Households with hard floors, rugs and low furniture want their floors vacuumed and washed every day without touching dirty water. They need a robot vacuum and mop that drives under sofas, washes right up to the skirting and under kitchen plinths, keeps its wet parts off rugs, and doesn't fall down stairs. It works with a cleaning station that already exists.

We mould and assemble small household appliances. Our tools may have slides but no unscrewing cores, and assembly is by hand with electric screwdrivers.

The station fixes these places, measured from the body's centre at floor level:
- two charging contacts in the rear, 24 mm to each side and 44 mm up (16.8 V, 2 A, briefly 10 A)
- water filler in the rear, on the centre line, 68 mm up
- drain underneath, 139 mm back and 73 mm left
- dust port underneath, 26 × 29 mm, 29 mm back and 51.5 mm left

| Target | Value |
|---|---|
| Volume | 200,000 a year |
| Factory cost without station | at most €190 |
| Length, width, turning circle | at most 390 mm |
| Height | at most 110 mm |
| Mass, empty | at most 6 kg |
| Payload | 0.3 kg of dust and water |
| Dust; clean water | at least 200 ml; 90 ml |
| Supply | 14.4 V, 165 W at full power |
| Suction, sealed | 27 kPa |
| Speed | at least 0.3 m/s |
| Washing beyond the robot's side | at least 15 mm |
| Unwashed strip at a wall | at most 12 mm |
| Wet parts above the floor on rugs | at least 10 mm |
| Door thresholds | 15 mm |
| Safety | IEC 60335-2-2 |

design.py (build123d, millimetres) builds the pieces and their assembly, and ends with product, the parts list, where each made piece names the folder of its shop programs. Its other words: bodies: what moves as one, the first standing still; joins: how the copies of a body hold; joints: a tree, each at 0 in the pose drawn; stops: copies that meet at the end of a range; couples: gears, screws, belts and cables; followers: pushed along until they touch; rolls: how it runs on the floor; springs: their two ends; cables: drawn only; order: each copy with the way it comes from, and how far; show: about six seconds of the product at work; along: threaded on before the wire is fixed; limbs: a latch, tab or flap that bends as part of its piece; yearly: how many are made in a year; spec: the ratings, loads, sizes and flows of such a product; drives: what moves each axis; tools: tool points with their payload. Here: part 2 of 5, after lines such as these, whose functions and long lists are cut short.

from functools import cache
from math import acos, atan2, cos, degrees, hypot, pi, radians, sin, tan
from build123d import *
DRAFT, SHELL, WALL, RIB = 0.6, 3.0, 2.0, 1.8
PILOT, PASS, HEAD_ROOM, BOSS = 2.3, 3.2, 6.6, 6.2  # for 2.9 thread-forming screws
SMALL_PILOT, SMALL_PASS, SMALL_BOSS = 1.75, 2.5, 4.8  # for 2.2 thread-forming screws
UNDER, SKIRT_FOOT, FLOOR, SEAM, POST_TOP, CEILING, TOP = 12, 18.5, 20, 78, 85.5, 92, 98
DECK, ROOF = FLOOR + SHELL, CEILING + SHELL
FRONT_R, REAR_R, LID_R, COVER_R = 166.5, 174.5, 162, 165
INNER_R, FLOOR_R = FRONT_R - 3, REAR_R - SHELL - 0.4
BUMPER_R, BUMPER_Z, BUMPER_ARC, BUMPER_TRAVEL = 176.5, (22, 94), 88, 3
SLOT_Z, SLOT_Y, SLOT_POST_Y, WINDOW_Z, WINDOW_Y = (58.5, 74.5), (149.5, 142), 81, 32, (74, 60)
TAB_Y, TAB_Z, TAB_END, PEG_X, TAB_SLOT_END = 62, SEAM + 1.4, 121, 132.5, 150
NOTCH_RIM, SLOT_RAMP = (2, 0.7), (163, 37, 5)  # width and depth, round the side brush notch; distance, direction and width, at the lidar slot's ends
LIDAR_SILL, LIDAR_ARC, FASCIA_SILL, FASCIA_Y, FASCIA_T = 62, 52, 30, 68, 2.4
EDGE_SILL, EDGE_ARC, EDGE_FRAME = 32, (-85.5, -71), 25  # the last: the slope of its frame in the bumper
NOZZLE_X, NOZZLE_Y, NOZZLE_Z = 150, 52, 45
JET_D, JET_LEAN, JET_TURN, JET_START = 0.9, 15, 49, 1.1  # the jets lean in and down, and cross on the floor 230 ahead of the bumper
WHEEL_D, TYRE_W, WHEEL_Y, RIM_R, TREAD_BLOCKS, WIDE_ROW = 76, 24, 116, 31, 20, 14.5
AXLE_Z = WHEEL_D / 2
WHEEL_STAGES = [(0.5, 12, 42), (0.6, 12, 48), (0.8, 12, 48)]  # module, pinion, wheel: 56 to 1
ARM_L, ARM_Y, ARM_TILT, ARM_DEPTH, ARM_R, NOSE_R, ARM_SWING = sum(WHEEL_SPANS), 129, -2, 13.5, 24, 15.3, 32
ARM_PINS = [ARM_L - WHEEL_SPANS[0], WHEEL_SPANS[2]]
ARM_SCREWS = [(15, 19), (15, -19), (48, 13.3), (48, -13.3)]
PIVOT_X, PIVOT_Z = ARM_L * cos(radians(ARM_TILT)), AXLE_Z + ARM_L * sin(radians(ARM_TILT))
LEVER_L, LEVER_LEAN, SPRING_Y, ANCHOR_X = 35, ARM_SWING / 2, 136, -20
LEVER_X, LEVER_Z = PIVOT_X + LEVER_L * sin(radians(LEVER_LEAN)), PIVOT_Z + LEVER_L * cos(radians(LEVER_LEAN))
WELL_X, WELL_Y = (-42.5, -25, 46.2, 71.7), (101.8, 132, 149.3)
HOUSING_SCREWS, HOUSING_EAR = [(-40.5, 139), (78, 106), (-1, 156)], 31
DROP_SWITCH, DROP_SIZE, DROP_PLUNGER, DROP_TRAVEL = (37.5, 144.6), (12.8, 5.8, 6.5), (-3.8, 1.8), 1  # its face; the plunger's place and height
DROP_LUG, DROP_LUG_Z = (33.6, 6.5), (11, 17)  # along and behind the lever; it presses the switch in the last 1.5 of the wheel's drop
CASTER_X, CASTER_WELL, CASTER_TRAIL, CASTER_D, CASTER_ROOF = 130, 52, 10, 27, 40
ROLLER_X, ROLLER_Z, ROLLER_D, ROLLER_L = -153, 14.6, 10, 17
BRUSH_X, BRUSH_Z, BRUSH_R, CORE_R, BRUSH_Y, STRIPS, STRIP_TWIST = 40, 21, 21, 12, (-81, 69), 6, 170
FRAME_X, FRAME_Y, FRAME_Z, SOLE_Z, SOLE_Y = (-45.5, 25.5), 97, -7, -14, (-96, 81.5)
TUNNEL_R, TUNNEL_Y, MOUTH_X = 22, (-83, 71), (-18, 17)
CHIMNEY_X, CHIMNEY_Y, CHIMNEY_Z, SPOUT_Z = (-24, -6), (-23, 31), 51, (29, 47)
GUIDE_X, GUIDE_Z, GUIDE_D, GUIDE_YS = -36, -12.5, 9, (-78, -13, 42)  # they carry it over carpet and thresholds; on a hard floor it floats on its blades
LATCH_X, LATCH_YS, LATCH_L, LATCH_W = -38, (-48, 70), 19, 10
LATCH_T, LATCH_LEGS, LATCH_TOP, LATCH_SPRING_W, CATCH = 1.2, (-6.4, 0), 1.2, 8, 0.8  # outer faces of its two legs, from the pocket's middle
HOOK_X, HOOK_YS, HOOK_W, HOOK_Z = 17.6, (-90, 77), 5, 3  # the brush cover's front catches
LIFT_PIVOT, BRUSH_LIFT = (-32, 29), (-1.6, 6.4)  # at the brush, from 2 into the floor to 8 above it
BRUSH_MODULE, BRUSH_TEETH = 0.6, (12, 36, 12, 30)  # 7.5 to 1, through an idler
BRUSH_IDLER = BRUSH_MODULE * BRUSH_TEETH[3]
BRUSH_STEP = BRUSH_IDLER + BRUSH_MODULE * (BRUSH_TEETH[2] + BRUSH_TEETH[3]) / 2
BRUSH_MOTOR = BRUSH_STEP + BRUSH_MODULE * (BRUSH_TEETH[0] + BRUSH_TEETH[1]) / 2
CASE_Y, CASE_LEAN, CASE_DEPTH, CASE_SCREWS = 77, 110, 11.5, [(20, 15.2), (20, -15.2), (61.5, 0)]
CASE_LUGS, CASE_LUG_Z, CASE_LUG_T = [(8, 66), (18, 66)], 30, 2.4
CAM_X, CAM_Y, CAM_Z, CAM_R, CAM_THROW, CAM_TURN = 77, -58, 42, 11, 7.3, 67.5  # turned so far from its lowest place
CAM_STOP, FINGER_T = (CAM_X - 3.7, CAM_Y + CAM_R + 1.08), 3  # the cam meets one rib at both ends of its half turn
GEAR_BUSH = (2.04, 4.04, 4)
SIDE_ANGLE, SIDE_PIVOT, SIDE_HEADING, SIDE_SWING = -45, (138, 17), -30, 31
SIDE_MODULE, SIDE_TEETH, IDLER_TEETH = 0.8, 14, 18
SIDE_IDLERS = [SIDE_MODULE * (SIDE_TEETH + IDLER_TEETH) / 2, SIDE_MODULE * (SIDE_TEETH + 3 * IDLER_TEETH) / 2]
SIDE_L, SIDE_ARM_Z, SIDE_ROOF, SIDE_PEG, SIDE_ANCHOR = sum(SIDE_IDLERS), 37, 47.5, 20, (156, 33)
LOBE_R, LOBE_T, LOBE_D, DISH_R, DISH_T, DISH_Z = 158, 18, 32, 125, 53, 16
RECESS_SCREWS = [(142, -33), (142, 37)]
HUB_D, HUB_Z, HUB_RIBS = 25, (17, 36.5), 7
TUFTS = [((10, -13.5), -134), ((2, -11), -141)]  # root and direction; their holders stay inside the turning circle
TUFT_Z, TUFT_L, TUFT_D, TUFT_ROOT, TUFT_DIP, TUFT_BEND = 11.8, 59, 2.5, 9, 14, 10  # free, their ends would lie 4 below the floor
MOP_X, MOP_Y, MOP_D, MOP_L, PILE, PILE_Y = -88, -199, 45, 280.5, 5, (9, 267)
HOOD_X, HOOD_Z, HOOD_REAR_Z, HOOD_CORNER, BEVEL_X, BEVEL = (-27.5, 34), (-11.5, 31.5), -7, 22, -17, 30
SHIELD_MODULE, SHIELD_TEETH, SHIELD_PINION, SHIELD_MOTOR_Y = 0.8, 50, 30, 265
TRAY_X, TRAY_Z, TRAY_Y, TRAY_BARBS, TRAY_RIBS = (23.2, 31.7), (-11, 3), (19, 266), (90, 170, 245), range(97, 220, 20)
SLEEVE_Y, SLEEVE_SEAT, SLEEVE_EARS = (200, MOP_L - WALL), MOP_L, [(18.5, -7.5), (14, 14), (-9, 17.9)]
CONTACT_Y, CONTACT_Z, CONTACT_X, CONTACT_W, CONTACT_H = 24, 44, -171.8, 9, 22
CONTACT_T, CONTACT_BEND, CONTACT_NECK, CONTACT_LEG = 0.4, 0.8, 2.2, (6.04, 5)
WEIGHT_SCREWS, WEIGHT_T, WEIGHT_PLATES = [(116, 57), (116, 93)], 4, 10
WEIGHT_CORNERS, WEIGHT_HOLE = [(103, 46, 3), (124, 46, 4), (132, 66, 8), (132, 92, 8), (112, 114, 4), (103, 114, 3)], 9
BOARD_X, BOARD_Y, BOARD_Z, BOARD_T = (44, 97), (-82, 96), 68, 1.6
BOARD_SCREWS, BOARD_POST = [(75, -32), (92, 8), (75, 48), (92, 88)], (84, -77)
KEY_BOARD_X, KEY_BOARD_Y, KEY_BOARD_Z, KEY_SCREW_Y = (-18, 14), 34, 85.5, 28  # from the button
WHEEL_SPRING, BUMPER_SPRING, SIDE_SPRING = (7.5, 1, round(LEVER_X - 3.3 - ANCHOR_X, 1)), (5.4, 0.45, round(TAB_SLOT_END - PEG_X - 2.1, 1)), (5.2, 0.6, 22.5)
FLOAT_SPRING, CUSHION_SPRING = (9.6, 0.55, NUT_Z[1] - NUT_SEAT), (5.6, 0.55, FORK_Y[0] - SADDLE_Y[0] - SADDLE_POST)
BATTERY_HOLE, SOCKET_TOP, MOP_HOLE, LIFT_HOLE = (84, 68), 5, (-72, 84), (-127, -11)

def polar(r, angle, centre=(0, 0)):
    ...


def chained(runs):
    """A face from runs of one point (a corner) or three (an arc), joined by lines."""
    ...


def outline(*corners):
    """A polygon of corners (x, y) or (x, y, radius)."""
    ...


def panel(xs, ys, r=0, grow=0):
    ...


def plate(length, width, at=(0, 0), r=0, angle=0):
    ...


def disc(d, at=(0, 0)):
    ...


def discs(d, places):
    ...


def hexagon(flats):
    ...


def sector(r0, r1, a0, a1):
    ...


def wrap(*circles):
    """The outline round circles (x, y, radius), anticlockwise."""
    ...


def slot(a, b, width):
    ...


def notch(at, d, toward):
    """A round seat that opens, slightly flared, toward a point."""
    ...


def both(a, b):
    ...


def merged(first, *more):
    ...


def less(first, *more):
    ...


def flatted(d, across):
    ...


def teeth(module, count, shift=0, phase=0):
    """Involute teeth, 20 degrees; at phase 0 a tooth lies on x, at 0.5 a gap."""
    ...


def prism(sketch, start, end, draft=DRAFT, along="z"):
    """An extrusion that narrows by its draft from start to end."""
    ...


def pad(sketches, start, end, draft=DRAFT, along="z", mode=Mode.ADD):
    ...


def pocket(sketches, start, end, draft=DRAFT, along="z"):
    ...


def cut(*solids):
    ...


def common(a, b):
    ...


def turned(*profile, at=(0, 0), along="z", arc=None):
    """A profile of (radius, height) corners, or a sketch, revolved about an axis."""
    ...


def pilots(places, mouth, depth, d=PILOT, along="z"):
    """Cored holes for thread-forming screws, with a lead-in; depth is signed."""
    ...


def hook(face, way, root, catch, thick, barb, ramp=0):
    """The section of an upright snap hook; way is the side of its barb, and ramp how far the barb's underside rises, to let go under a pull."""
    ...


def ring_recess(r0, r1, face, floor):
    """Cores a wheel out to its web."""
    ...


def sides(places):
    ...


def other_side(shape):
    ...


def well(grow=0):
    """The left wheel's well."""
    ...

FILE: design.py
def bumper_side():
    end, (foot, top) = BUMPER_R * cos(radians(BUMPER_ARC)), BUMPER_Z
    return outline((end - 0.3, foot - 1), (200, foot - 1), (200, top + 1), (end + 0.5, top + 1, 6))


def brush_notch(grow=0):
    return outline((-153 - grow, 10), (-153 - grow, 26), (-148 - grow, 45.5 + grow, 3 + grow), (-98 + grow * 0.7, 45.5 + grow, 3 + grow), (-88.5 + grow, 25 + grow * 0.3), (-88.5 + grow, 10))


def notch_rim():
    return prism(brush_notch(NOTCH_RIM[0]), BUMPER_R + 1, 70, 0, "x").cut(prism(disc(2 * (BUMPER_R - 1 - NOTCH_RIM[1])), 0, TOP, 0)).solid()


def slot_ramp(side):
    return prism(panel((SLOT_RAMP[0], 190), (side * 30, side * 80)), SLOT_Z[0] - 0.4, SLOT_Z[1] + 0.4, 15).rotate(Axis.Z, side * SLOT_RAMP[1])


def edge_opening():
    frame = outline((-28, 29.5, 4), (21, 29.5, 4), (29, 41, 4), (29, 76, 4), (-28, 76, 4))
    return prism(frame, BUMPER_R + 0.1, BUMPER_R - 6.8, EDGE_FRAME, "x").rotate(Axis.Z, -77)


def tab_slot(side):
    """The spring is captive between its tongue and two shoulders; the shell's peg runs in the narrow end."""
    y = side * TAB_Y
    room = merged(panel((PEG_X - 2.1, TAB_SLOT_END), (y - 2, y + 2)), panel((PEG_X + 1.7, TAB_SLOT_END), (y - 3, y + 3)))
    return less(room, panel((TAB_SLOT_END - 3, 160), (y - 1.5, y + 1.5)))


@cache
def make_lidar_window():
    with BuildPart() as window:
        pad(sector(INNER_R + 0.4, FRONT_R - 0.4, -LIDAR_ARC + 0.1, LIDAR_ARC - 0.1), LIDAR_SILL, SEAM)
    return window.part


@cache
def make_edge_window():
    with BuildPart() as window:
        pad(sector(INNER_R + 0.1, FRONT_R - 0.1, EDGE_ARC[0] + 0.2, EDGE_ARC[1] - 0.2), EDGE_SILL, SEAM)
    return window.part


def nozzle_bay(side, grow=0):
    return outline(*((side * y, z, 3 + grow) for y, z in ((41 - grow, 35 - grow), (56 + grow * 0.7, 35 - grow), (64 + grow * 1.4, 57 + grow), (41 - grow, 57 + grow))))


def pane(grow=0):
    return panel((-36.5, 36.5), (35, 57), 2, grow)


@cache
def make_fascia():
    r = FRONT_R - 0.1
    with BuildPart() as fascia:
        pad(both(sector(r - FASCIA_T, r, -40, 40), panel((100, 200), (-FASCIA_Y, FASCIA_Y))), FASCIA_SILL, LIDAR_SILL, 0)
        add([common(prism(nozzle_bay(s, 1.8), r, NOZZLE_X - WALL, along="x"), prism(disc(2 * r - 2), FASCIA_SILL, LIDAR_SILL, 0)) for s in (1, -1)])
        pocket([nozzle_bay(s) for s in (1, -1)], r + 1, NOZZLE_X, along="x")
        pocket([*(flatted(5, 4.4).moved(Location((s * NOZZLE_Y, NOZZLE_Z, 0), -90 - s * JET_TURN)) for s in (1, -1)), pane(-3)], r + 1, NOZZLE_X - 3, 0, "x")
        cut(common(prism(pane(), 150, 180, 0, "x"), prism(sector(r - 1.2, r + 2, -30, 30), FASCIA_SILL, LIDAR_SILL, 0)))
    return fascia.part


@cache
def make_camera_window():
    r = FRONT_R - 0.1
    with BuildPart() as window:
        pad(sector(r - 1.2, r, -30, 30), FASCIA_SILL, LIDAR_SILL, 0)
        pad(pane(-0.15), 150, 180, 0, "x", Mode.INTERSECT)
    return window.part


@cache
def nozzle_blank():
    with BuildPart() as nozzle:
        add(turned((0.64, -9), (1.56, -9), (1.62, -3), (2.3, -3), (2.47, -2.6), (2.47, 0), (5, 0), (4.98, 2), (2.6, 2.4), (2.2, 5), (0, 5), (0, 1.5), (0.53, 1.5)))
        pocket(panel((1.87, 3), (-3, 3)), -4, 0, 0)
    return nozzle.part


@cache
def make_nozzle():
    """Its jet is drilled at a slant toward the flat, which clocks it in the fascia."""
    with BuildPart() as nozzle:
        add(nozzle_blank())
        cut(turned((0, -0.27), (JET_D / 2, 0), (JET_D / 2, 6), (0, 6)).moved(Pos(0, 0, JET_START) * Rot(0, JET_LEAN, 0)))
    return nozzle.part


@cache
def make_contact():
    """A plated strip, glued in its seat; its two legs pass through the rear wall, and the lead is soldered to the upper one."""
    t, half, bend, leg = CONTACT_T, CONTACT_H / 2, CONTACT_BEND, CONTACT_LEG[1]
    with BuildPart() as contact:
        pad(outline((-half, leg), (-half, 0, bend + t), (half, 0, bend + t), (half, leg), (half - t, leg), (half - t, t, bend), (-half + t, t, bend), (-half + t, leg)), -CONTACT_W / 2, CONTACT_W / 2, 0, "y")
        pocket([panel((s * (half - CONTACT_NECK), s * 20), (u * CONTACT_LEG[0] / 2, u * 10)) for s in (1, -1) for u in (1, -1)], -1, 6, 0)
    return contact.part


@cache
def make_weight_plate():
    """The stack  takes the vision module's heat."""
    with BuildPart() as weight:
        pad(outline(*WEIGHT_CORNERS), 0, WEIGHT_T, 0)
        pocket(discs(WEIGHT_HOLE, WEIGHT_SCREWS), -1, WEIGHT_T + 1, 0)
    return weight.part


@cache
def make_main_board():
    with BuildPart() as board:
        pad(panel(BOARD_X, BOARD_Y, 3), 0, BOARD_T, 0)
        pocket(discs(PASS, [*BOARD_SCREWS, BOARD_POST]), -1, 2, 0)
        pocket(plate(10, 9, BATTERY_HOLE, 2), -1, 2, 0)
    return board.part


@cache
def make_key_board():
    with BuildPart() as board:
        pad(panel(KEY_BOARD_X, (-KEY_BOARD_Y, KEY_BOARD_Y), 3), 0, BOARD_T, 0)
        pocket(discs(2.7, sides([(0, KEY_SCREW_Y)])), -1, 2, 0)
    return board.part


# Gears: each lies about z, with a tooth (phase 0) or a gap (0.5) on x

SHIFT = 0.3  # profile shift of the twelve-tooth pinions, taken back on their wheels


def pinion(module, count, start, end, bore, shift=SHIFT):
    with BuildPart() as gear:
        pad(teeth(module, count, shift), start, end, 0)
        pocket(bore, start - 1, end + 1, 0)
    return gear.part


def cored_wheel(module, count, start, end, hub_r, shift=-SHIFT, phase=0.5):
    pad(teeth(module, count, shift, phase), start, end, 0)
    rim, web = module * (count / 2 - 1.25 + shift) - 1.6, (end - start - 2) / 2
    ring_recess(hub_r, rim, start, start + web)
    ring_recess(hub_r, rim, end, end - web)


def step_gear(wheel, small, wheel_at, small_at, bore=2.12):
    """A wheel and the next stage's pinion in one, running in grease on a 2 mm pin."""
    with BuildPart() as gear:
        cored_wheel(*wheel, *wheel_at, small[0] * (small[1] / 2 + 1.3) + 0.3)
        pad(teeth(*small, SHIFT), *small_at, 0)
        pocket(disc(bore), -20, 20, 0)
    return gear.part


# Wheel module. The arm's pieces lie about the axle, x toward the pivot and z outward.

LOW, HIGH = (2.8, 8.2), (8.6, 13.1)  # the two planes of gears
AXLE_END, AXLE_COLLAR = WHEEL_Y - ARM_Y - 7, (WALL, LOW[0])


def arm_plan(inset=0):
    return wrap((0, 0, ARM_R - inset), (ARM_L, 0, NOSE_R - inset))


@cache
def make_right_arm():
    heading = 90 - LEVER_LEAN - ARM_TILT
    tip = polar(LEVER_L, heading, (ARM_L, 0))
    lug = slot(polar(22, heading, (ARM_L, 0)), polar(DROP_LUG[1], heading + 90, polar(DROP_LUG[0], heading, (ARM_L, 0))), 3)
    with BuildPart() as case:
        pad(arm_plan(), ARM_DEPTH, 0)
        # the lever, with an eye for the spring's hook
        pad(slot(*(polar(r, heading, (ARM_L, 0)) for r in (12, LEVER_L - 4.5)), 3.8), ARM_DEPTH, 0)
        pocket(plate(6, 8, polar(LEVER_L - 1.9, heading, (ARM_L, 0)), 0, heading), ARM_DEPTH + 0.01, SPRING_Y - ARM_Y + 1.4, 3)
        pad(less(wrap((*polar(LEVER_L - 5, heading, (ARM_L, 0)), 1.5), (*tip, 3.25)), disc(3, tip)), SPRING_Y - ARM_Y - 1.4, SPRING_Y - ARM_Y + 1.4, 0)
        # the lug that presses the drop switch
        for z in DROP_LUG_Z:
            pad(lug, ARM_DEPTH, z)
        cut(prism(arm_plan(WALL), ARM_DEPTH + 1, WALL))
        pad(discs(SMALL_BOSS, ARM_SCREWS), 1, ARM_DEPTH)
        pilots(ARM_SCREWS, ARM_DEPTH, -10, SMALL_PILOT)
        # the motor's sleeve is the inner trunnion
        add(turned((12.3, 0), (14.8, 0), (14.5, -26.6), (13.7, -26.6), (13.66, -29.8), (13.5, -30), (12.57, -30), at=(ARM_L, 0)))
        pocket([disc(6.5, (ARM_L, 0)), *discs(PASS, [(ARM_L, 8.5), (ARM_L, -8.5)])], -1, WALL + 0.1, 0)
        pad(disc(17), 0, -4.5)
        cut(turned((0, -5), (5.2, -5), (5.2, -3), (6.475, -3), (6.475, 1.7), (6.8, WALL), (0, WALL)))
        pad(discs(4.4, [(x, 0) for x in ARM_PINS]), 1, LOW[0] - 0.2, 0)
        pocket(discs(1.98, [(x, 0) for x in ARM_PINS]), LOW[0], 0.6, 0)
    return case.part


@cache
def make_left_arm():
    with BuildPart() as case:
        add(other_side(make_right_arm()))
    return case.part


@cache
def make_arm_lid():
    top, wall = ARM_DEPTH + WALL, WELL_Y[2] - ARM_Y
    with BuildPart() as lid:
        pad(arm_plan(), ARM_DEPTH, top)
        pad(less(arm_plan(WALL + 0.15), arm_plan(WALL + 1.4), panel((-5, 60), (-30, 30))), ARM_DEPTH, ARM_DEPTH - 0.8, 0)
        pad(disc(12.6), top, top + 3.6)
        add(turned((0, top), (5, top), (4.95, wall - 0.2), (3.5, wall - 0.2), (3.47, wall + 1.7), (3.2, wall + 2), (0, wall + 2), at=(ARM_L, 0)))
        cut(turned((0, ARM_DEPTH), (4.8, ARM_DEPTH), (4.475, ARM_DEPTH + 0.3), (4.475, ARM_DEPTH + 4), (3.4, ARM_DEPTH + 4), (3.4, ARM_DEPTH + 4.4), (0, ARM_DEPTH + 4.4)))
        pocket(disc(4.4, (ARM_L, 0)), ARM_DEPTH - 1, wall + 0.5)
        pocket(discs(2, [(x, 0) for x in ARM_PINS]), ARM_DEPTH - 1, 14.6, 0)
        pocket(discs(SMALL_PASS, ARM_SCREWS), ARM_DEPTH - 1, top + 1, 0)
    return lid.part


@cache
def make_wheel_pinion():
    return pinion(*WHEEL_STAGES[0][:2], LOW[0] - 0.2, LOW[1], disc(1.95))


@cache
def make_first_gear():
    return step_gear(WHEEL_STAGES[0][::2], WHEEL_STAGES[1][:2], LOW, (LOW[1], HIGH[1] + 0.2))


@cache
def make_second_gear():
    return step_gear(WHEEL_STAGES[1][::2], WHEEL_STAGES[2][:2], (HIGH[0], HIGH[1] + 0.2), (LOW[0], HIGH[0]))


@cache
def make_axle_gear():
    with BuildPart() as gear:
        cored_wheel(*WHEEL_STAGES[2][::2], *LOW, 5.4)
        pad(disc(10.4), LOW[1], HIGH[1] - 0.6)
        pocket(disc(5.92), 0, ARM_DEPTH, 0)
    return gear.part


def axle_profile():
    (c0, c1), end = AXLE_COLLAR, ARM_DEPTH + 4
    return [(0, AXLE_END), (2.6, AXLE_END), (3, AXLE_END + 0.5), (3, c0), (4, c0), (4, c1), (3, c1), (3, ARM_DEPTH - 0.3), (2.7, ARM_DEPTH), (2, ARM_DEPTH), (2, end - 0.3), (1.7, end), (0, end)]


@cache
def make_axle():
    """Knurled where the hub and the gear are pressed on."""
    with BuildPart() as axle:
        add(turned(*axle_profile()))
    return axle.part


@cache
def make_wheel_hub():
    half = TYRE_W / 2
    with BuildPart() as hub:
        add(turned((2.97, -7), (5.3, -7), (5.4, -1.7, 0.8), (RIM_R - 3.2, -1.7, 0.8), (RIM_R - 3.05, -half), (RIM_R - 0.15, -half), (RIM_R, 0),
                   (RIM_R - 0.15, half), (RIM_R - 3.05, half), (RIM_R - 3.2, 1.7, 0.8), (5.4, 1.7, 0.8), (5.3, 7), (2.97, 7)))
        for s in (1, -1):
            pad([plate(RIM_R - 5.5, 1.8, polar((RIM_R + 3.5) / 2, a), 0, a) for a in range(0, 360, 45)], s, s * 6.5)
    return hub.part


@cache
def make_tyre():
    half, r, pitch = TYRE_W / 2, WHEEL_D / 2, 360 / TREAD_BLOCKS
    seam = WIDE_ROW - half
    row = lambda phase: chained([run for a in ((k + phase) * pitch for k in range(TREAD_BLOCKS)) for run in
                                 ([polar(r - 2.8, a - 7)], [polar(r, a + d) for d in (-5.9, 0, 5.9)], [polar(r - 2.8, a + 7)])])
    with BuildPart() as tyre:
        pad(row(0), seam, -half)
        pad(row(0.5), seam, half)
        cut(turned((0, -half), (RIM_R - 0.15, -half), (RIM_R, 0), (RIM_R - 0.15, half), (0, half)))
        pocket([plate(1.2, 0.7, polar(r, k * pitch + d), 0, k * pitch + d) for k in range(TREAD_BLOCKS) for d in (-2.2, 2.2)], -half - 1, seam - 1, DRAFT)
        for s in (1, -1):
            pocket([plate(1.5, 3, polar(RIM_R + 2.1, a), 0, a) for a in (k * pitch / 2 for k in range(2 * TREAD_BLOCKS))], s * (half + 1), s * (half - 2.5), 0)
    return tyre.part


@cache
def make_left_housing():
    low, high, y = AXLE_Z + ARM_R, WHEEL_D + 2, WELL_Y
    tall = lambda grow: panel((WELL_X[0] + 0.5 - grow, 41 + grow), (y[0] + 0.5 - grow, ARM_Y + 0.2 + grow))
    ears = [slot(at, root, 7) for at, root in zip(HOUSING_SCREWS, [(-39.5, 132), (72, 106), (-1, 150)])]
    (face, middle), back = DROP_SWITCH, DROP_SWITCH[0] - DROP_SIZE[2]
    with BuildPart() as housing:
        pad(well(WALL), DECK, low + WALL)
        pad(tall(WALL), low + WALL, high + WALL)
        pad(ears, HOUSING_EAR, HOUSING_EAR + SHELL, 0)
        pad([both(ear, well(WALL + 0.3)) for ear in ears], HOUSING_EAR, DECK)
        # the spring's post stands on two crossed ribs, which end just under the hook
        pad([panel((WELL_X[1] - 1.2, ANCHOR_X - 0.05), (SPRING_Y - 1.2, SPRING_Y + 1.2)), panel((ANCHOR_X - 4.2, ANCHOR_X - 0.05), (ARM_Y + 1, SPRING_Y + 6))], low + WALL, LEVER_Z - 0.7)
        pad(disc(3.9, (ANCHOR_X - 2.15, SPRING_Y)), LEVER_Z - 0.7, LEVER_Z + 5)
        # the drop switch stands on end between two ribs and two hooks
        pad(panel((back - 1.6, back - 0.05), (middle - 2.5, middle + 2.5)), low + WALL, low + WALL + 4.5)
        pad(panel((face + 0.05, face + 1.1), (middle - 2.5, middle + 2.5)), low + WALL, low + WALL + 0.8, 0)
        for s in (1, -1):
            section = hook(middle + s * (DROP_SIZE[1] / 2 + 0.05), -s, low + WALL, low + WALL + DROP_SIZE[0] + 0.05, 1.5, 0.65)
            add(common(prism(section, back, face, 0, "x"), prism(panel((back + 1, face - 1), (middle - 6, middle + 6)), low + WALL, high + 4)))
        pocket(well(), DECK - 1, low)
        pocket(tall(0), low - 0.01, high)
        pocket([panel((back + 0.9, face - 0.9), (middle + s * (DROP_SIZE[1] / 2 + 0.27), middle + s * (DROP_SIZE[1] / 2 - 1.6))) for s in (1, -1)], low - 1, low + WALL + 0.01, 0)
        stop = PIVOT_X - (low + WALL - PIVOT_Z) * tan(radians(LEVER_LEAN)) - 1.92 / cos(radians(LEVER_LEAN))
        pocket([panel((stop, LEVER_X + 3.2), (ARM_Y - 0.6, ARM_Y + ARM_DEPTH)), panel((face + 2.2, LEVER_X + 3.2), (ARM_Y + DROP_LUG_Z[0] - 0.6, ARM_Y + DROP_LUG_Z[1] + 0.6))], low - 1, low + WALL + 0.01, 0)
        pocket(discs(PASS, HOUSING_SCREWS), HOUSING_EAR - 1, HOUSING_EAR + SHELL + 1, 0)
        pocket([notch((PIVOT_X, PIVOT_Z), 27.7, (PIVOT_X, 10)), notch(LIFT_PIVOT, 4.3, (LIFT_PIVOT[0], 10))], y[0] - 3, y[0] + 1, 0, "y")
        pocket(notch((PIVOT_X, PIVOT_Z), 7.3, (PIVOT_X, 10)), y[2] - 1, y[2] + 4, 0, "y")
    return housing.part


@cache
def make_right_housing():
    with BuildPart() as housing:
        add(other_side(make_left_housing()))
    return housing.part


def coil(outer, wire, length):
    with BuildPart() as spring:
        add(turned((outer / 2 - wire, 0), (outer / 2, 0), (outer / 2, length), (outer / 2 - wire, length)))
    return spring.part


@cache
def make_wheel_spring():
    return coil(*WHEEL_SPRING)


@cache
def make_bumper_spring():
    return coil(*BUMPER_SPRING)


@cache
def make_side_spring():
    return coil(*SIDE_SPRING)


@cache
def make_float_spring():
    return coil(*FLOAT_SPRING)


@cache
def make_cushion_spring():
    return coil(*CUSHION_SPRING)


# Caster and rear roller

@cache
def make_caster_fork():
    r, top, centre = CASTER_WELL / 2 - 1.8, CASTER_ROOF - 4, (-CASTER_TRAIL, 0)
    bowl = lambda inset: turned((0, 9.5 + inset), (r - inset - 0.25, 11 + inset, 8 - inset), (r - inset, top + inset), (0, top + inset))
    with BuildPart() as fork:
        add(bowl(0))
        cut(bowl(WALL))
        add(common(prism(plate(CASTER_D + 6, 27, centre, 5), 5, CASTER_D + 3.5), bowl(1)))
        pad(disc(8.6), CASTER_D + 3, CASTER_ROOF - 1.5)
        pocket(plate(CASTER_D + 2, 23, centre, 3), 5, CASTER_D + 1.3)
        pocket(disc(3.96), CASTER_ROOF, CASTER_D + 2.8, 0)
        pocket(disc(2.96, (-CASTER_TRAIL, CASTER_D / 2)), -r, r, 0, "y")
    return fork.part


@cache
def make_caster_wheel():
    r, half = CASTER_D / 2, 10.6
    with BuildPart() as wheel:
        add(turned(chained([[(1.72, -half)], [(r - 1.6, -half + 0.3), (r, 0), (r - 1.6, half - 0.3)], [(1.72, half)], [(1.6, 0)]])))
        for s in (1, -1):
            ring_recess(3.6, r - 3.2, s * half, s * 1.2)
    return wheel.part


def stem_profile():
    foot, collar, groove = CASTER_D + 3, CASTER_ROOF - 1.5, CASTER_ROOF + 8.1
    return [(0, foot), (1.7, foot), (2, foot + 0.4), (2, collar), (4, collar), (4, CASTER_ROOF), (2, CASTER_ROOF), (2, groove), (1.6, groove), (1.6, groove + 0.65), (2, groove + 0.65), (2, groove + 2), (1.7, groove + 2.3), (0, groove + 2.3)]


@cache
def make_caster_stem():
    with BuildPart() as stem:
        add(turned(*stem_profile()))
    return stem.part


@cache
def make_rear_roller():
    with BuildPart() as roller:
        add(turned((1.7, -ROLLER_L / 2), (ROLLER_D / 2 - 0.15, -ROLLER_L / 2, 1), (ROLLER_D / 2, 0), (ROLLER_D / 2 - 0.15, ROLLER_L / 2, 1), (1.7, ROLLER_L / 2), (1.6, 0)))
    return roller.part


# Main brush. The chamber's pieces lie about the brush's axis; the gear case's about it too, x toward the motor and z outward.

HOLDER_Y = (TUNNEL_Y[0] - 5.5, TUNNEL_Y[0] + 0.5)
NEAR, FAR = (2.5, 6.5), (6.9, 11.1)  # the two planes of gears


def tunnel(grow, ys, foot):
    r = TUNNEL_R + grow
    return common(prism(notch((0, 0), 2 * r, (0, -30)), ys[0] - 1, ys[1] + 1, 0, "y"), prism(panel((-40, 40), ys), foot, r + 1))


@cache
def make_brush_chamber():
    top, (px, pz) = FRAME_Z + WALL, (LIFT_PIVOT[0] - BRUSH_X, LIFT_PIVOT[1] - BRUSH_Z)
    spout = lambda grow: panel((CHIMNEY_Y[0] + 4, CHIMNEY_Y[1] - 4), SPOUT_Z, 3 + grow, grow)
    aside, down = polar(CAM_THROW, 90 - CAM_TURN)
    finger_z = round(CAM_Z - BRUSH_Z - down + (CAM_R**2 - (aside - FINGER_T / 2 + 0.37) ** 2) ** 0.5, 2)  # its edge lies on the cam
    with BuildPart() as chamber:
        pad(panel(FRAME_X, (-FRAME_Y, FRAME_Y), 1), FRAME_Z, top, 0)
        add(tunnel(WALL, (TUNNEL_Y[0] - WALL, TUNNEL_Y[1] + WALL), FRAME_Z + 1))
        pad(panel(CHIMNEY_X, CHIMNEY_Y, 3, 0.3), top - 1, CHIMNEY_Z)
        pad(spout(1.5), CHIMNEY_X[0] + 1, CHIMNEY_X[0] - 4, along="x")
        pad(panel((-15.6, 15.6), (HOLDER_Y[0] - 6.5, TUNNEL_Y[0] - 1), 1), top - 1, 15.4)
        # the pan under the gear case
        add(sole(0, (SOLE_Y[1] + 0.5, FRAME_Y)))
        pan = merged(panel((FRAME_X[0] + WALL, FRAME_X[1] - WALL), (SOLE_Y[1] + 2.5, FRAME_Y - 3.4)), panel((-14, 14), (TUNNEL_Y[1] + WALL + 0.1, FRAME_Y - 4)))
        cut(common(prism(pan, top + 0.01, SOLE_Z), prism(ramp(1.8), 0, FRAME_Y, 0, "y")))
        # bosses of the gear case, lifting finger, pivot arms
        pad(discs(BOSS + 0.4, CASE_LUGS), 9, CASE_LUG_Z)
        add(blade(outline((4, 10), (FRAME_X[1], FRAME_Z), (FRAME_X[1] + 0.35, finger_z), (CAM_X - BRUSH_X - 1, finger_z), (CAM_X - BRUSH_X - 1.2, finger_z + 3.5), (FRAME_X[1], finger_z + 6), (4.3, finger_z + 6)), CAM_Y, FINGER_T, FRAME_Z))
        for s in (1, -1):
            add(blade(outline((-22, top - 1), (-34, pz + 4.5, 3), (px - 4.5, pz + 4.5, 3), (px - 4.6, pz - 4.5, 1), (FRAME_X[0] - 0.2, pz - 4.5), (FRAME_X[0] - 0.05, top - 1)), s * (FRAME_Y - 1.5), 2.8, top - 1))
            pad(plate(4.4, 1, (px, s * (FRAME_Y - 0.45))), pz, pz - 4.5)
            add(turned((0, s * (FRAME_Y - 1)), (2, s * (FRAME_Y - 1)), (2, s * (WELL_Y[0] + 0.2)), (0, s * (WELL_Y[0] + 0.4)), at=(px, pz), along="y"))
        cut(tunnel(0, TUNNEL_Y, FRAME_Z - 1))
        pocket(panel(CHIMNEY_X, CHIMNEY_Y, 1.2, 0.35 - WALL), FRAME_Z - 1, CHIMNEY_Z - WALL)
        pocket(spout(0), CHIMNEY_X[0] - 5, CHIMNEY_X[0] + 3, along="x")
        pilots(CASE_LUGS[:1], CASE_LUG_Z, -7.7)
        pilots(CASE_LUGS[1:], CASE_LUG_Z, -12)
        # seats of the bearing holder and the gear case's nose, catches, pads over the guide wheels' axles
        pocket(panel((-13.7, 13.7), (HOLDER_Y[0] - 5, TUNNEL_Y[0] + 1)), FRAME_Z - 1, 13.4)
        pocket(notch((0, 0), 23, (0, -30)), TUNNEL_Y[1] - 1, TUNNEL_Y[1] + WALL + 1, 0, "y")
        pad([panel((HOOK_X - 2.4, HOOK_X), (y - HOOK_W / 2 - 0.3, y + HOOK_W / 2 + 0.3)) for y in HOOK_YS], top, HOOK_Z)
        pocket([*(panel((LATCH_X - LATCH_SPRING_W / 2 - 0.15, LATCH_X + LATCH_SPRING_W / 2 + 0.15), (y + s * (LATCH_LEGS[0] - 0.15), y + s * (LATCH_LEGS[1] + 0.1))) for y, s in zip(LATCH_YS, (-1, 1))),
                *(panel((HOOK_X, HOOK_X + 3), (y - HOOK_W / 2 - 0.3, y + HOOK_W / 2 + 0.3)) for y in HOOK_YS)], FRAME_Z - 1, top + 0.01, 0)
        pad([plate(1.7, 2, (GUIDE_X, y + s * 3.4)) for y in GUIDE_YS for s in (1, -1)], FRAME_Z + 1, GUIDE_Z + 1.15)
    return chamber.part


def blade(profile, y, thick, foot):
    """An upright web along x, with draft on both faces."""
    return common(prism(profile, y - thick, y + thick, 0, "y"), prism(panel((-150, 150), (y - thick / 2, y + thick / 2)), foot - 0.01, foot + 45))


def ramp(inset):
    return outline((FRAME_X[0] - 5, SOLE_Z + inset), (8, SOLE_Z + inset, 30), (FRAME_X[1] + 5, -8 + inset), (FRAME_X[1] + 5, 5), (FRAME_X[0] - 5, 5))


def sole(inset, ys):
    """The underside of the brush, with the ramp at its front; with an inset, the room in it."""
    return common(prism(ramp(inset), ys[0] - 1, ys[1] + 1, 0, "y"), prism(panel(FRAME_X, ys, 1, -inset), FRAME_Z + (0.01 if inset else 0), SOLE_Z - 1))

@cache
def make_brush_cover():
    mouth = lambda grow: outline((MOUTH_X[0] - grow, TUNNEL_Y[0] + 1 - grow), (MOUTH_X[1] + grow, TUNNEL_Y[0] + 1 - grow, 8 + grow), (MOUTH_X[1] + grow, TUNNEL_Y[1] - 1 + grow, 8 + grow), (MOUTH_X[0] - grow, TUNNEL_Y[1] - 1 + grow))
    skirts = [panel((-TUNNEL_R - 3.5, 30), TUNNEL_Y, 0, 0.6), *(plate(LATCH_W + 3.4, LATCH_L + 3.4, (LATCH_X, y)) for y in LATCH_YS), *(plate(GUIDE_D + 4.6, 12.5, (GUIDE_X, y), 1) for y in GUIDE_YS)]
    with BuildPart() as cover:
        add(sole(0, SOLE_Y))
        cut(*sole(1.8, SOLE_Y).cut(*(prism(s, SOLE_Z, FRAME_Z + 1) for s in skirts)).solids())
        pocket(mouth(0), SOLE_Z - 1, FRAME_Z + 1)
        cut(turned((0, TUNNEL_Y[0] + 1.05), (BRUSH_R + 0.8, TUNNEL_Y[0] + 1.05), (BRUSH_R + 0.8, TUNNEL_Y[1] - 1.05), (0, TUNNEL_Y[1] - 1.05), along="y"))
        pocket(panel((LIP_X - 1, LIP_X + 1), (TUNNEL_Y[0] + 1, TUNNEL_Y[1] - 1)), SOLE_Z - 1, SOLE_Z + 3, 0)
        pocket(panel((LIP_X - 2, LIP_X + 1.2), (TUNNEL_Y[0] + 3, TUNNEL_Y[1] - 3)), FRAME_Z + 1, SOLE_Z + 4.5)
        pocket(panel((-13.7, 13.7), (HOLDER_Y[0] - 0.2, TUNNEL_Y[0] + 2)), FRAME_Z + 1, SOLE_Z + 2.2)
        pocket(panel((-14, 14), (TUNNEL_Y[1] - 2, SOLE_Y[1] + 1)), FRAME_Z + 1, SOLE_Z + 2.2)
        pad(panel((-5.8, 5.8), (HOLDER_Y[0] - 1.9, HOLDER_Y[0] - 0.15)), SOLE_Z + 1, 0)
        cut(prism(plate(0.8, TUNNEL_Y[1] - TUNNEL_Y[0], (FRAME_X[1] - 3, sum(TUNNEL_Y) / 2)), SOLE_Z, FRAME_Z, 0).cut(prism(ramp(0.4), *SOLE_Y, 0, "y")).solid())  # the groove along its front
        # two latches at the rear, pinched toward each other, and two hooks at the front, which let go under a pull
        pocket([plate(LATCH_W + 0.8, LATCH_L + 0.8, (LATCH_X, y)) for y in LATCH_YS], SOLE_Z - 1, FRAME_Z + 1)
        for y, s in zip(LATCH_YS, (-1, 1)):
            pad(panel((LATCH_X - LATCH_W / 2 - 1, LATCH_X + LATCH_W / 2 + 1), (y - s * (LATCH_L / 2 + 1), y + s * (LATCH_LEGS[0] + LATCH_T))), FRAME_Z, FRAME_Z - WALL, 0)
            add(common(prism(latch_section(y, s), LATCH_X - 6, LATCH_X + 6, 0, "x"), prism(plate(LATCH_SPRING_W, 30, (LATCH_X, y)), SOLE_Z, LATCH_TOP + 1)))
        for y in HOOK_YS:
            section = hook(HOOK_X + 0.05, -1, FRAME_Z - 3, HOOK_Z + 0.05, 1.3, CATCH + 0.1, 0.6)
            add(common(prism(section, y - HOOK_W, y + HOOK_W, 0, "y"), prism(plate(20, HOOK_W + 0.2, (HOOK_X, y)), FRAME_Z - 4, HOOK_Z + 4)))
            pocket(panel((HOOK_X - 2.2, HOOK_X + 0.39), (y - HOOK_W / 2 - 0.3, y + HOOK_W / 2 + 0.3)), SOLE_Z - 1, FRAME_Z + 0.5, 1)
        pocket([plate(GUIDE_D + 1.6, 3.8, (GUIDE_X, y), 1) for y in GUIDE_YS], SOLE_Z - 1, FRAME_Z + 1)
        for y in GUIDE_YS:
            pocket(notch((GUIDE_X, GUIDE_Z), 2.2, (GUIDE_X, 0)), y - 4.8, y + 4.8, 0, "y")
    return cover.part


LIP_X = MOUTH_X[0] - 3.6


def latch_section(y, side):
    """A hairpin spring; its free leg carries the barb, and ends just above the sole."""
    (fixed, free), t, top, catch = LATCH_LEGS, LATCH_T, LATCH_TOP, FRAME_Z + WALL + 0.15
    corners = ((fixed, FRAME_Z - 1), (fixed + 0.3, top, 2.2), (free - 0.1, top, 2.2), (free - 0.05, catch + 3.2), (free + CATCH + 0.1, catch + 0.5), (free + CATCH + 0.1, catch), (free + 0.05, catch), (free - 0.05, SOLE_Z + 0.6),
               (free - t, SOLE_Z + 0.6), (free - t - 0.25, top - t, 1), (fixed + t + 0.3, top - t, 1), (fixed + t, FRAME_Z - 1))
    return outline(*((y + side * c[0], *c[1:]) for c in corners))


@cache
def make_guide_wheel():
    with BuildPart() as wheel:
        add(turned((0, -4.5), (1, -4.5), (1, -1.5), (GUIDE_D / 2, -1.3, 0.8), (GUIDE_D / 2, 1.3, 0.8), (1, 1.5), (1, 4.5), (0, 4.5)))
    return wheel.part


def lip_section():
    """Its edge runs 0.4 over the floor."""
    return [(0.95, 2.95), (-0.95, 2.95), (-0.95, 0), (-2.4, 0), (-2.4, -1), (1.5, -1.2), (6.8, -6.6), (7.6, -5.9), (2.6, 0), (0.95, 0)]


LIP_L = TUNNEL_Y[1] - TUNNEL_Y[0] - 2.4


@cache
def make_brush_lip():
    with BuildPart() as lip:
        pad(outline(*lip_section()), 0, LIP_L, 0)
    return lip.part


@cache
def make_brush_core():
    """About z, from its idle end; the hexagon takes the drive."""
    length = BRUSH_Y[1] - BRUSH_Y[0]
    with BuildPart() as core:
        add(turned((0, 1.5), (CORE_R, 1.5), (CORE_R, length, 1), (0, length)))
        pad(hexagon(6), length, length + 7.5)
        cut(turned((0, 0), (CORE_R - 1.4, 0), (CORE_R - 1.4, 4.5), (CORE_R - 2.8, length - 2.4, 1), (0, length - 2.4)))
        pocket(disc(3), length + 9, length - 0.5)
    return core.part


@cache
def make_brush_plug():
    with BuildPart() as plug:
        add(turned((1.5, 0), (2.1, 0), (2.3, 0.3), (CORE_R, 0.3), (CORE_R, 1.5), (CORE_R - 1.42, 1.5), (CORE_R - 1.42, 4.2), (CORE_R - 1.7, 4.5), (CORE_R - 3, 4.5), (CORE_R - 3.1, 2), (3.4, 2), (3.3, 6.5), (1.5, 6.5)))
    return plug.part


@cache
def make_brush_strips():
    """Six spiral blades between two end rings, moulded over the primed core."""
    start, end = 2.5, BRUSH_Y[1] - BRUSH_Y[0] - 1.5
    blade_section = outline((CORE_R - 2, -1), (BRUSH_R, -0.5), (BRUSH_R, 0.5), (CORE_R - 2, 1))
    one = Solid.extrude_linear_with_rotation(blade_section, (0, 0, 0), (0, 0, end - start - 2), STRIP_TWIST).moved(Pos(0, 0, start + 1))
    with BuildPart() as strips:
        pad(disc(2 * CORE_R + 2.4), start, start + 3, 0)
        pad(disc(2 * CORE_R + 2.4), end - 3, end, 0)
        add([one.rotate(Axis.Z, 7 + 360 / STRIPS * k) for k in range(STRIPS)])
        pocket(disc(2 * CORE_R), 0, end + 1, 0)
    return strips.part


@cache
def make_bearing_holder():
    depth = HOLDER_Y[1] - HOLDER_Y[0]
    with BuildPart() as holder:
        pad(outline((-13.3, -13.3, 1), (13.3, -13.3, 1), (13.3, 8.8, 1), (8, -SOLE_Z - 2.3), (-13.3, -SOLE_Z - 2.3, 1)), depth, 0)
        cut(turned((0, depth), (3.8, depth), (3.47, depth - 0.3), (3.47, depth - 3), (2.7, depth - 3), (2.7, 1.5), (0, 1.5)))
        pocket(less(panel((-11.5, 11.5), (-11.5, 8.4), 1), disc(10.6)), depth + 1, 1.8)
    return holder.part


def case_plan(inset=0):
    return wrap((0, 0, 11.5 - inset), (BRUSH_MOTOR, 0, 15.5 - inset))


CASE = Location(Plane((0, CASE_Y, 0), x_dir=(cos(radians(CASE_LEAN)), 0, sin(radians(CASE_LEAN))), z_dir=(0, 1, 0)))
BRUSH_PINS = [(BRUSH_IDLER, 0), (BRUSH_STEP, 0)]


@cache
def make_gear_case():
    (x0, y), (x1, _), top = *CASE_LUGS, CASE_LUG_Z + CASE_LUG_T
    joint = CASE_Y + CASE_DEPTH
    lean = (joint - y) * tan(radians(DRAFT))
    lug = prism(panel((x0 - 5.5, x1 + 4.5), (CASE_LUG_Z, top), 0, lean), joint, y - 3.5, along="y").cut(*(prism(slot(at, (at[0], 50), PASS), CASE_LUG_Z - 1, top + 1, 0) for at in CASE_LUGS))
    web = prism(outline((-5, top - 1), (x1 + 4, top - 1), (x1 + 4, CASE_LUG_Z - 3, 2), (4, 12)), joint, joint - WALL, 0, "y")
    with BuildPart() as case:
        pad(case_plan(), CASE_DEPTH, 0)
        pad(discs(SMALL_BOSS, CASE_SCREWS), CASE_DEPTH, 2)
        add([part.moved(CASE.inverse()) for part in (web, lug.solid())])
        pad(disc(22.4), 0, -4.7)
        pocket(case_plan(1.4), CASE_DEPTH + 1, WALL)
        cut(turned((0, -5), (8.3, -5), (8.3, -3.5), (9.47, -3.5), (9.47, 1.7), (9.8, WALL), (0, WALL)))
        pilots(CASE_SCREWS, CASE_DEPTH, -8.5, SMALL_PILOT)
        pad(discs(4.4, BRUSH_PINS), 1, NEAR[0] - 0.2, 0)
        pocket(discs(1.98, BRUSH_PINS), NEAR[0], 0.6, 0)
        pocket([disc(10.2, (BRUSH_MOTOR, 0)), *discs(2.7, [(BRUSH_MOTOR, 8), (BRUSH_MOTOR, -8)])], -1, WALL + 0.1, 0)
    return case.part


@cache
def make_gear_lid():
    """It bears the far ends of the two gear pins and of the brush gear."""
    with BuildPart() as lid:
        pad(merged(case_plan(), *discs(SMALL_BOSS, CASE_SCREWS)), CASE_DEPTH, CASE_DEPTH + WALL, 0)
        pad(plate(1.6, 3.6, (BRUSH_IDLER - 2, 0)), CASE_DEPTH, NEAR[1] + 0.2)
        pocket(discs(2, BRUSH_PINS), CASE_DEPTH - 1, 12.6, 0)
        pocket([*discs(SMALL_PASS, CASE_SCREWS), disc(4.15)], CASE_DEPTH - 1, CASE_DEPTH + 3, 0)
    return lid.part


@cache
def make_brush_pinion():
    return pinion(BRUSH_MODULE, BRUSH_TEETH[0], *FAR, disc(2.25))


@cache
def make_brush_step_gear():
    return step_gear((BRUSH_MODULE, BRUSH_TEETH[1]), (BRUSH_MODULE, BRUSH_TEETH[2]), FAR, (NEAR[0], FAR[0]), GEAR_BUSH[1] - 0.08)


@cache
def make_brush_idler():
    with BuildPart() as gear:
        cored_wheel(BRUSH_MODULE, BRUSH_TEETH[3], *NEAR, 3.6, -0.15)
        pocket(disc(GEAR_BUSH[1] - 0.08), 0, 10, 0)
    return gear.part


@cache
def make_brush_gear():
    with BuildPart() as gear:
        pad(teeth(BRUSH_MODULE, BRUSH_TEETH[3]), *NEAR, 0)
        add(turned((0, -5), (4.6, -5), (5.02, -4.5), (5.02, 1.5), (5.8, 1.5), (5.8, NEAR[0]), (3.2, NEAR[0]), (3.2, NEAR[1]), (3.1, CASE_DEPTH - 0.2), (2, CASE_DEPTH - 0.2), (1.98, CASE_DEPTH + WALL), (0, CASE_DEPTH + WALL)))
        pocket(hexagon(6.3), -5.1, NEAR[0] + 1.5)
        pocket(disc(2.6), 0, CASE_DEPTH - 1.5)
    return gear.part


FOLDS = [(0, 0), (3.6, 0), (6.8, 1.8), (9.8, 0.9), (13, 2.2)]  # along the bellows, and outward


def folded(wall, folds):
    w, h = CHIMNEY_Y[1] - CHIMNEY_Y[0] - 5, SPOUT_Z[1] - SPOUT_Z[0] + 3
    return Solid.make_loft([plate(w + 2 * (g + wall), h + 2 * (g + wall), r=4.5 + g + wall).outer_wire().moved(Pos(0, 0, z)) for z, g in folds], True)


@cache
def make_bellows():
    """About the spout's axis, along z toward the bin."""
    with BuildPart() as bellows:
        add(folded(1.2, FOLDS))
        cut(folded(0, FOLDS))
    return bellows.part


@cache
def make_lift_cam():
    with BuildPart() as cam:
        pad(disc(2 * CAM_R, (0, -CAM_THROW)), 1.2, 6.2)
        pocket(disc(2 * CAM_R - 4, (0, -CAM_THROW)).cut(disc(7.4)).faces()[0], 7, 3.2)
        pocket(flatted(2.96, 2.46), 0, 7, 0)
    return cam.part


# Side brush. A spring holds it out, and what it meets pushes it in. It has no lift of its own
# The arm's pieces lie about its pivot, x toward the hub; the hub's about its own axis.

SIDE_GEARS, SIDE_LID_Z = (SIDE_ARM_Z + 1.9, SIDE_ARM_Z + 6), SIDE_ARM_Z + 6.3
SIDE_MOTOR_Z = SIDE_ROOF + 2.5


def peanut(grow=0):
    r = LOBE_D / 2 + grow
    lobes = [slot((LOBE_R, s * LOBE_T), (190, s * (LOBE_T + 2)), 2 * r) for s in (1, -1)]
    return merged(*lobes, less(panel((147 - grow, 190), (-11, 11)), disc(2 * (9 - grow), (141.5, 0))))


@cache
def make_side_recess():
    z = DISH_Z + WALL
    with BuildPart() as recess:
        pad(both(outline((130, -40.6, 10), (180, -40.6), (180, 45), (130, 45, 10)), disc(2 * COVER_R)), z, FLOOR, 0)
        pad(both(peanut(1.7), disc(2 * COVER_R)), FLOOR, SIDE_ARM_Z - 0.5)
        pad(disc(7.6, SIDE_PIVOT), FLOOR, SIDE_ARM_Z - 0.1)
        pocket(peanut(), z - 1, SIDE_ARM_Z)
        pocket(disc(4.2, SIDE_PIVOT), SIDE_ARM_Z, FLOOR)
        pocket(discs(PASS, RECESS_SCREWS), z - 1, FLOOR + 0.01, 0)
    return recess.part


def side_plan(inset=0):
    return wrap((0, 0, 11.6 - inset), (SIDE_IDLERS[1], 0, 10 - inset)).fuse(wrap((SIDE_IDLERS[1] - 1, 0, 9.8 - inset), (SIDE_L, 0, 8.4 - inset))).clean().faces()[0]


@cache
def make_side_arm():
    pins = [(x, 0) for x in SIDE_IDLERS]
    with BuildPart() as arm:
        pad(side_plan(), SIDE_LID_Z, SIDE_ARM_Z)
        pad(disc(3.95), SIDE_ARM_Z, SIDE_ARM_Z - 4)
        pad(disc(10.4, (SIDE_L, 0)), SIDE_ARM_Z, SIDE_ARM_Z - 3.5)
        pocket(side_plan(1.4), SIDE_LID_Z + 1, SIDE_GEARS[0] - 0.2)
        pad(discs(4.66, pins), SIDE_ARM_Z + 1, SIDE_LID_Z)
        pilots(pins, SIDE_LID_Z, -5.5, SMALL_PILOT)
        pocket(disc(7.17, (SIDE_L, 0)), SIDE_GEARS[0], SIDE_ARM_Z - 4)
    return arm.part


@cache
def make_side_lid():
    top = SIDE_LID_Z + 1.6
    with BuildPart() as lid:
        pad(side_plan(), SIDE_LID_Z, top)
        pad(disc(23.1), SIDE_LID_Z, SIDE_MOTOR_Z)
        pad(disc(3.1, (SIDE_PEG, 0)), top, SIDE_ROOF + 9)
        pad([plate(1.6, 8, (SIDE_PEG, 0)), plate(5, 1.6, (SIDE_PEG - 1, 0))], top, SIDE_ROOF - 0.5)
        pad(disc(1.65, (SIDE_IDLERS[0], 0)), SIDE_LID_Z, SIDE_LID_Z - 2, 0)
        pocket(disc(20.2), SIDE_LID_Z - 1, SIDE_MOTOR_Z - WALL)
        pocket([disc(7.2), *discs(2.7, [(0, 7.5), (0, -7.5)]), disc(SMALL_PASS, (SIDE_IDLERS[1], 0))], SIDE_LID_Z - 1, SIDE_MOTOR_Z + 1, 0)
    return lid.part


@cache
def make_side_pinion():
    return pinion(SIDE_MODULE, SIDE_TEETH, *SIDE_GEARS, flatted(3.96, 3.46), 0)


@cache
def make_side_idler():
    return pinion(SIDE_MODULE, IDLER_TEETH, *SIDE_GEARS, disc(4.75), 0)


@cache
def make_side_spindle():
    """Its hexagon drives the hub and the head; the screw only keeps them on."""
    foot = HUB_Z[0] - 3
    with BuildPart() as spindle:
        pad(teeth(SIDE_MODULE, SIDE_TEETH, 0, 0.5), SIDE_GEARS[0], SIDE_GEARS[0] + 2.9, 0)
        pad(disc(8.6), SIDE_GEARS[0] + 2.9, SIDE_GEARS[1])
        pad(disc(7), SIDE_GEARS[0], SIDE_ARM_Z - 3.7)
        pad(hexagon(5.7), SIDE_ARM_Z - 3.7, foot)
        pocket(disc(3.2), SIDE_GEARS[1] + 1, foot + 10.5)
        pilots([(0, 0)], foot, 9.2)
    return spindle.part


@cache
def make_side_hub():
    (foot, top), r, seat = HUB_Z, HUB_D / 2, SIDE_ARM_Z - 3.7
    pitch = (top - foot - 2) / HUB_RIBS
    ribs = [c for k in range(HUB_RIBS) for z in [foot + 1.4 + k * pitch] for c in ((r, z), (r - 0.55, z + 0.35), (r - 0.55, z + 0.9), (r, z + 1.25))]
    with BuildPart() as hub:
        add(turned((0, foot), (r, foot), *ribs, (r, top - 0.6), (r - 0.6, top), (r - 2.1, top), (r - 2.35, foot + 2), (5, foot + 2), (4.8, seat), (0, seat)))
        pocket(hexagon(5.82), seat + 0.01, foot - 1)
    return hub.part


def tuft_way(heading):
    return [*polar(cos(radians(TUFT_DIP)), heading), -sin(radians(TUFT_DIP))]


def tuft_place(root, heading):
    return Pos(*root, TUFT_Z) * Rot(0, 0, heading) * Rot(0, 90 + TUFT_DIP, 0)


@cache
def make_tuft():
    """As the floor bends it."""
    r, bow = TUFT_D / 2 - 0.02, (TUFT_L - TUFT_ROOT) / radians(TUFT_BEND)
    sections = [Pos(-bow, 0, TUFT_ROOT) * Rot(0, -TUFT_BEND * f, 0) * disc(2 * (r + (1.9 - r) * f), (bow, 0)) for f in (0, 0.5, 1)]
    with BuildPart() as tuft:
        pad(disc(2 * r), 0, TUFT_ROOT, 0)
        loft(sections)
    return tuft.part


@cache
def side_head_blank():
    top, r, (z0, z1) = HUB_Z[0], HUB_D / 2, (TUFT_Z - 4, TUFT_Z + 2.2)
    with BuildPart() as head:
        add(turned((0, 6.5), (9.3, 7.5, 4), (9.8, z1 - 0.8), (r, z1), (r - 0.1, top), (0, top)))
        for (root, heading), start in zip(TUFTS, ((4, -4), (1, -4))):
            knee, end = polar(-2.5, heading, root), polar(6, heading, root)
            pad(merged(slot(start, knee, 4.4), slot(knee, end, 5)), z1, z0 - 0.4, 2)
        pocket(hexagon(5.45).moved(Rot(0, 0, SIDE_ANGLE + SIDE_HEADING)), top + 1, top - 3, 0)
        ring_recess(5, 7.6, top, 9.5)
        pocket(disc(6), 5, top - 5.5)
        pocket(disc(PASS), 5, top, 0)
    return head.part


@cache
def make_side_head():
    with BuildPart() as head:
        add(side_head_blank())
        cut(*(turned((0, -0.8), (TUFT_D / 2, 0), (TUFT_D / 2, 12), (0, 12)).moved(tuft_place(root, heading)) for root, heading in TUFTS))
    return head.part


# Its pieces lie about the roller's axis, y from the outer face; the round ones about z.

def hood_plan(inset=0):
    """Its outer rear corner is bevelled to follow the body's rim."""
    start = BEVEL_X + inset * tan(radians(BEVEL / 2)), inset
    far = polar(40, 180 - BEVEL, start)
    return outline(start, (50, inset), (50, MOP_L - inset), (far[0], MOP_L - inset), far)


def hood(inset=0):
    (x0, x1), (z0, z1) = HOOD_X, HOOD_Z
    section = outline((x0 + inset, z0 - inset), (x1 - inset, z0 - inset), (x1 - inset - 0.5, z1 - inset, 1.5), (x0 + inset + 0.5, z1 - inset, HOOD_CORNER - inset))
    return common(prism(section, -1, MOP_L + 1, 0, "y"), prism(hood_plan(inset), z0 - 3, z1 + 1))


def cap_outline(grow=0):
    """The part of the outer face that comes away with the roller; the housing reaches under its two lower corners."""
    r, x0, x1, z0, z1 = MOP_D / 2 + 0.4 + grow, HOOD_X[0] + WALL + 0.5 - grow, HOOD_X[1] - WALL - 0.5 + grow, HOOD_Z[0] - grow, HOOD_REAR_Z - grow
    plain = outline((x0, z1 + 3), (x0 + 2.4, z1), (-15, z0), (x1 - 4, z0), (x1, z0 + 4), (x1 - 0.4, 19 + grow, 2), (0, 19 + grow), (0, -3 + grow), (x0 + 0.1, -3 + grow))
    return merged(both(disc(2 * r), panel((-40, 40), (-5, 40))), disc(2 * (20 + grow)), plain)


def cap_gate():
    """The room of the end cap, deeper through the bevel."""
    rear = merged(both(cap_outline(0.2), panel((-40, 0), (-40, 40))), panel((HOOD_X[0] - 1, 0), (HOOD_Z[0] - 1, HOOD_REAR_Z)))
    return [prism(cap_outline(0.2), -1, WALL + 1, 0, "y"), prism(rear, -1, PILE_Y[0], 0, "y")]


def small_motor_seat(face, grow=0):
    return panel((-6.05 - grow, 6.05 + grow), (face - 28.1 - grow, face + 0.1 + grow))


def mop_lead_slot():
    return slot((-3, 2), (-3, 18), 6)


def tray_catches():
    return [plate(9, 2.4, (y, TRAY_Z[1] - 0.7)) for y in TRAY_BARBS]


def hood_openings():
    """The window of the cover's pinion, and the corner that would stand out of the body."""
    x0, (z0, z1) = HOOD_X[0], HOOD_Z
    return [prism(panel((-14, 14), (SHIELD_MOTOR_Y + 1.9, SLEEVE_Y[1] - 2.5)), z1 + 1, 20),
            prism(outline((x0 - 1, PILE_Y[1] - 4), (-13, MOP_L + 0.5), (-13, MOP_L + 5), (x0 - 1, MOP_L + 5)), z0, z1 + 1, -DRAFT)]


CAP_RIB_Y = 11
CAP_SEAMS, END_LOBE = [[(30, 12), (21, 12), (19, 10), (19, -3), (7, -3)], [(-4, -7), (-15, -7)]], 34  # on the cap's face; the round end of the inner wall
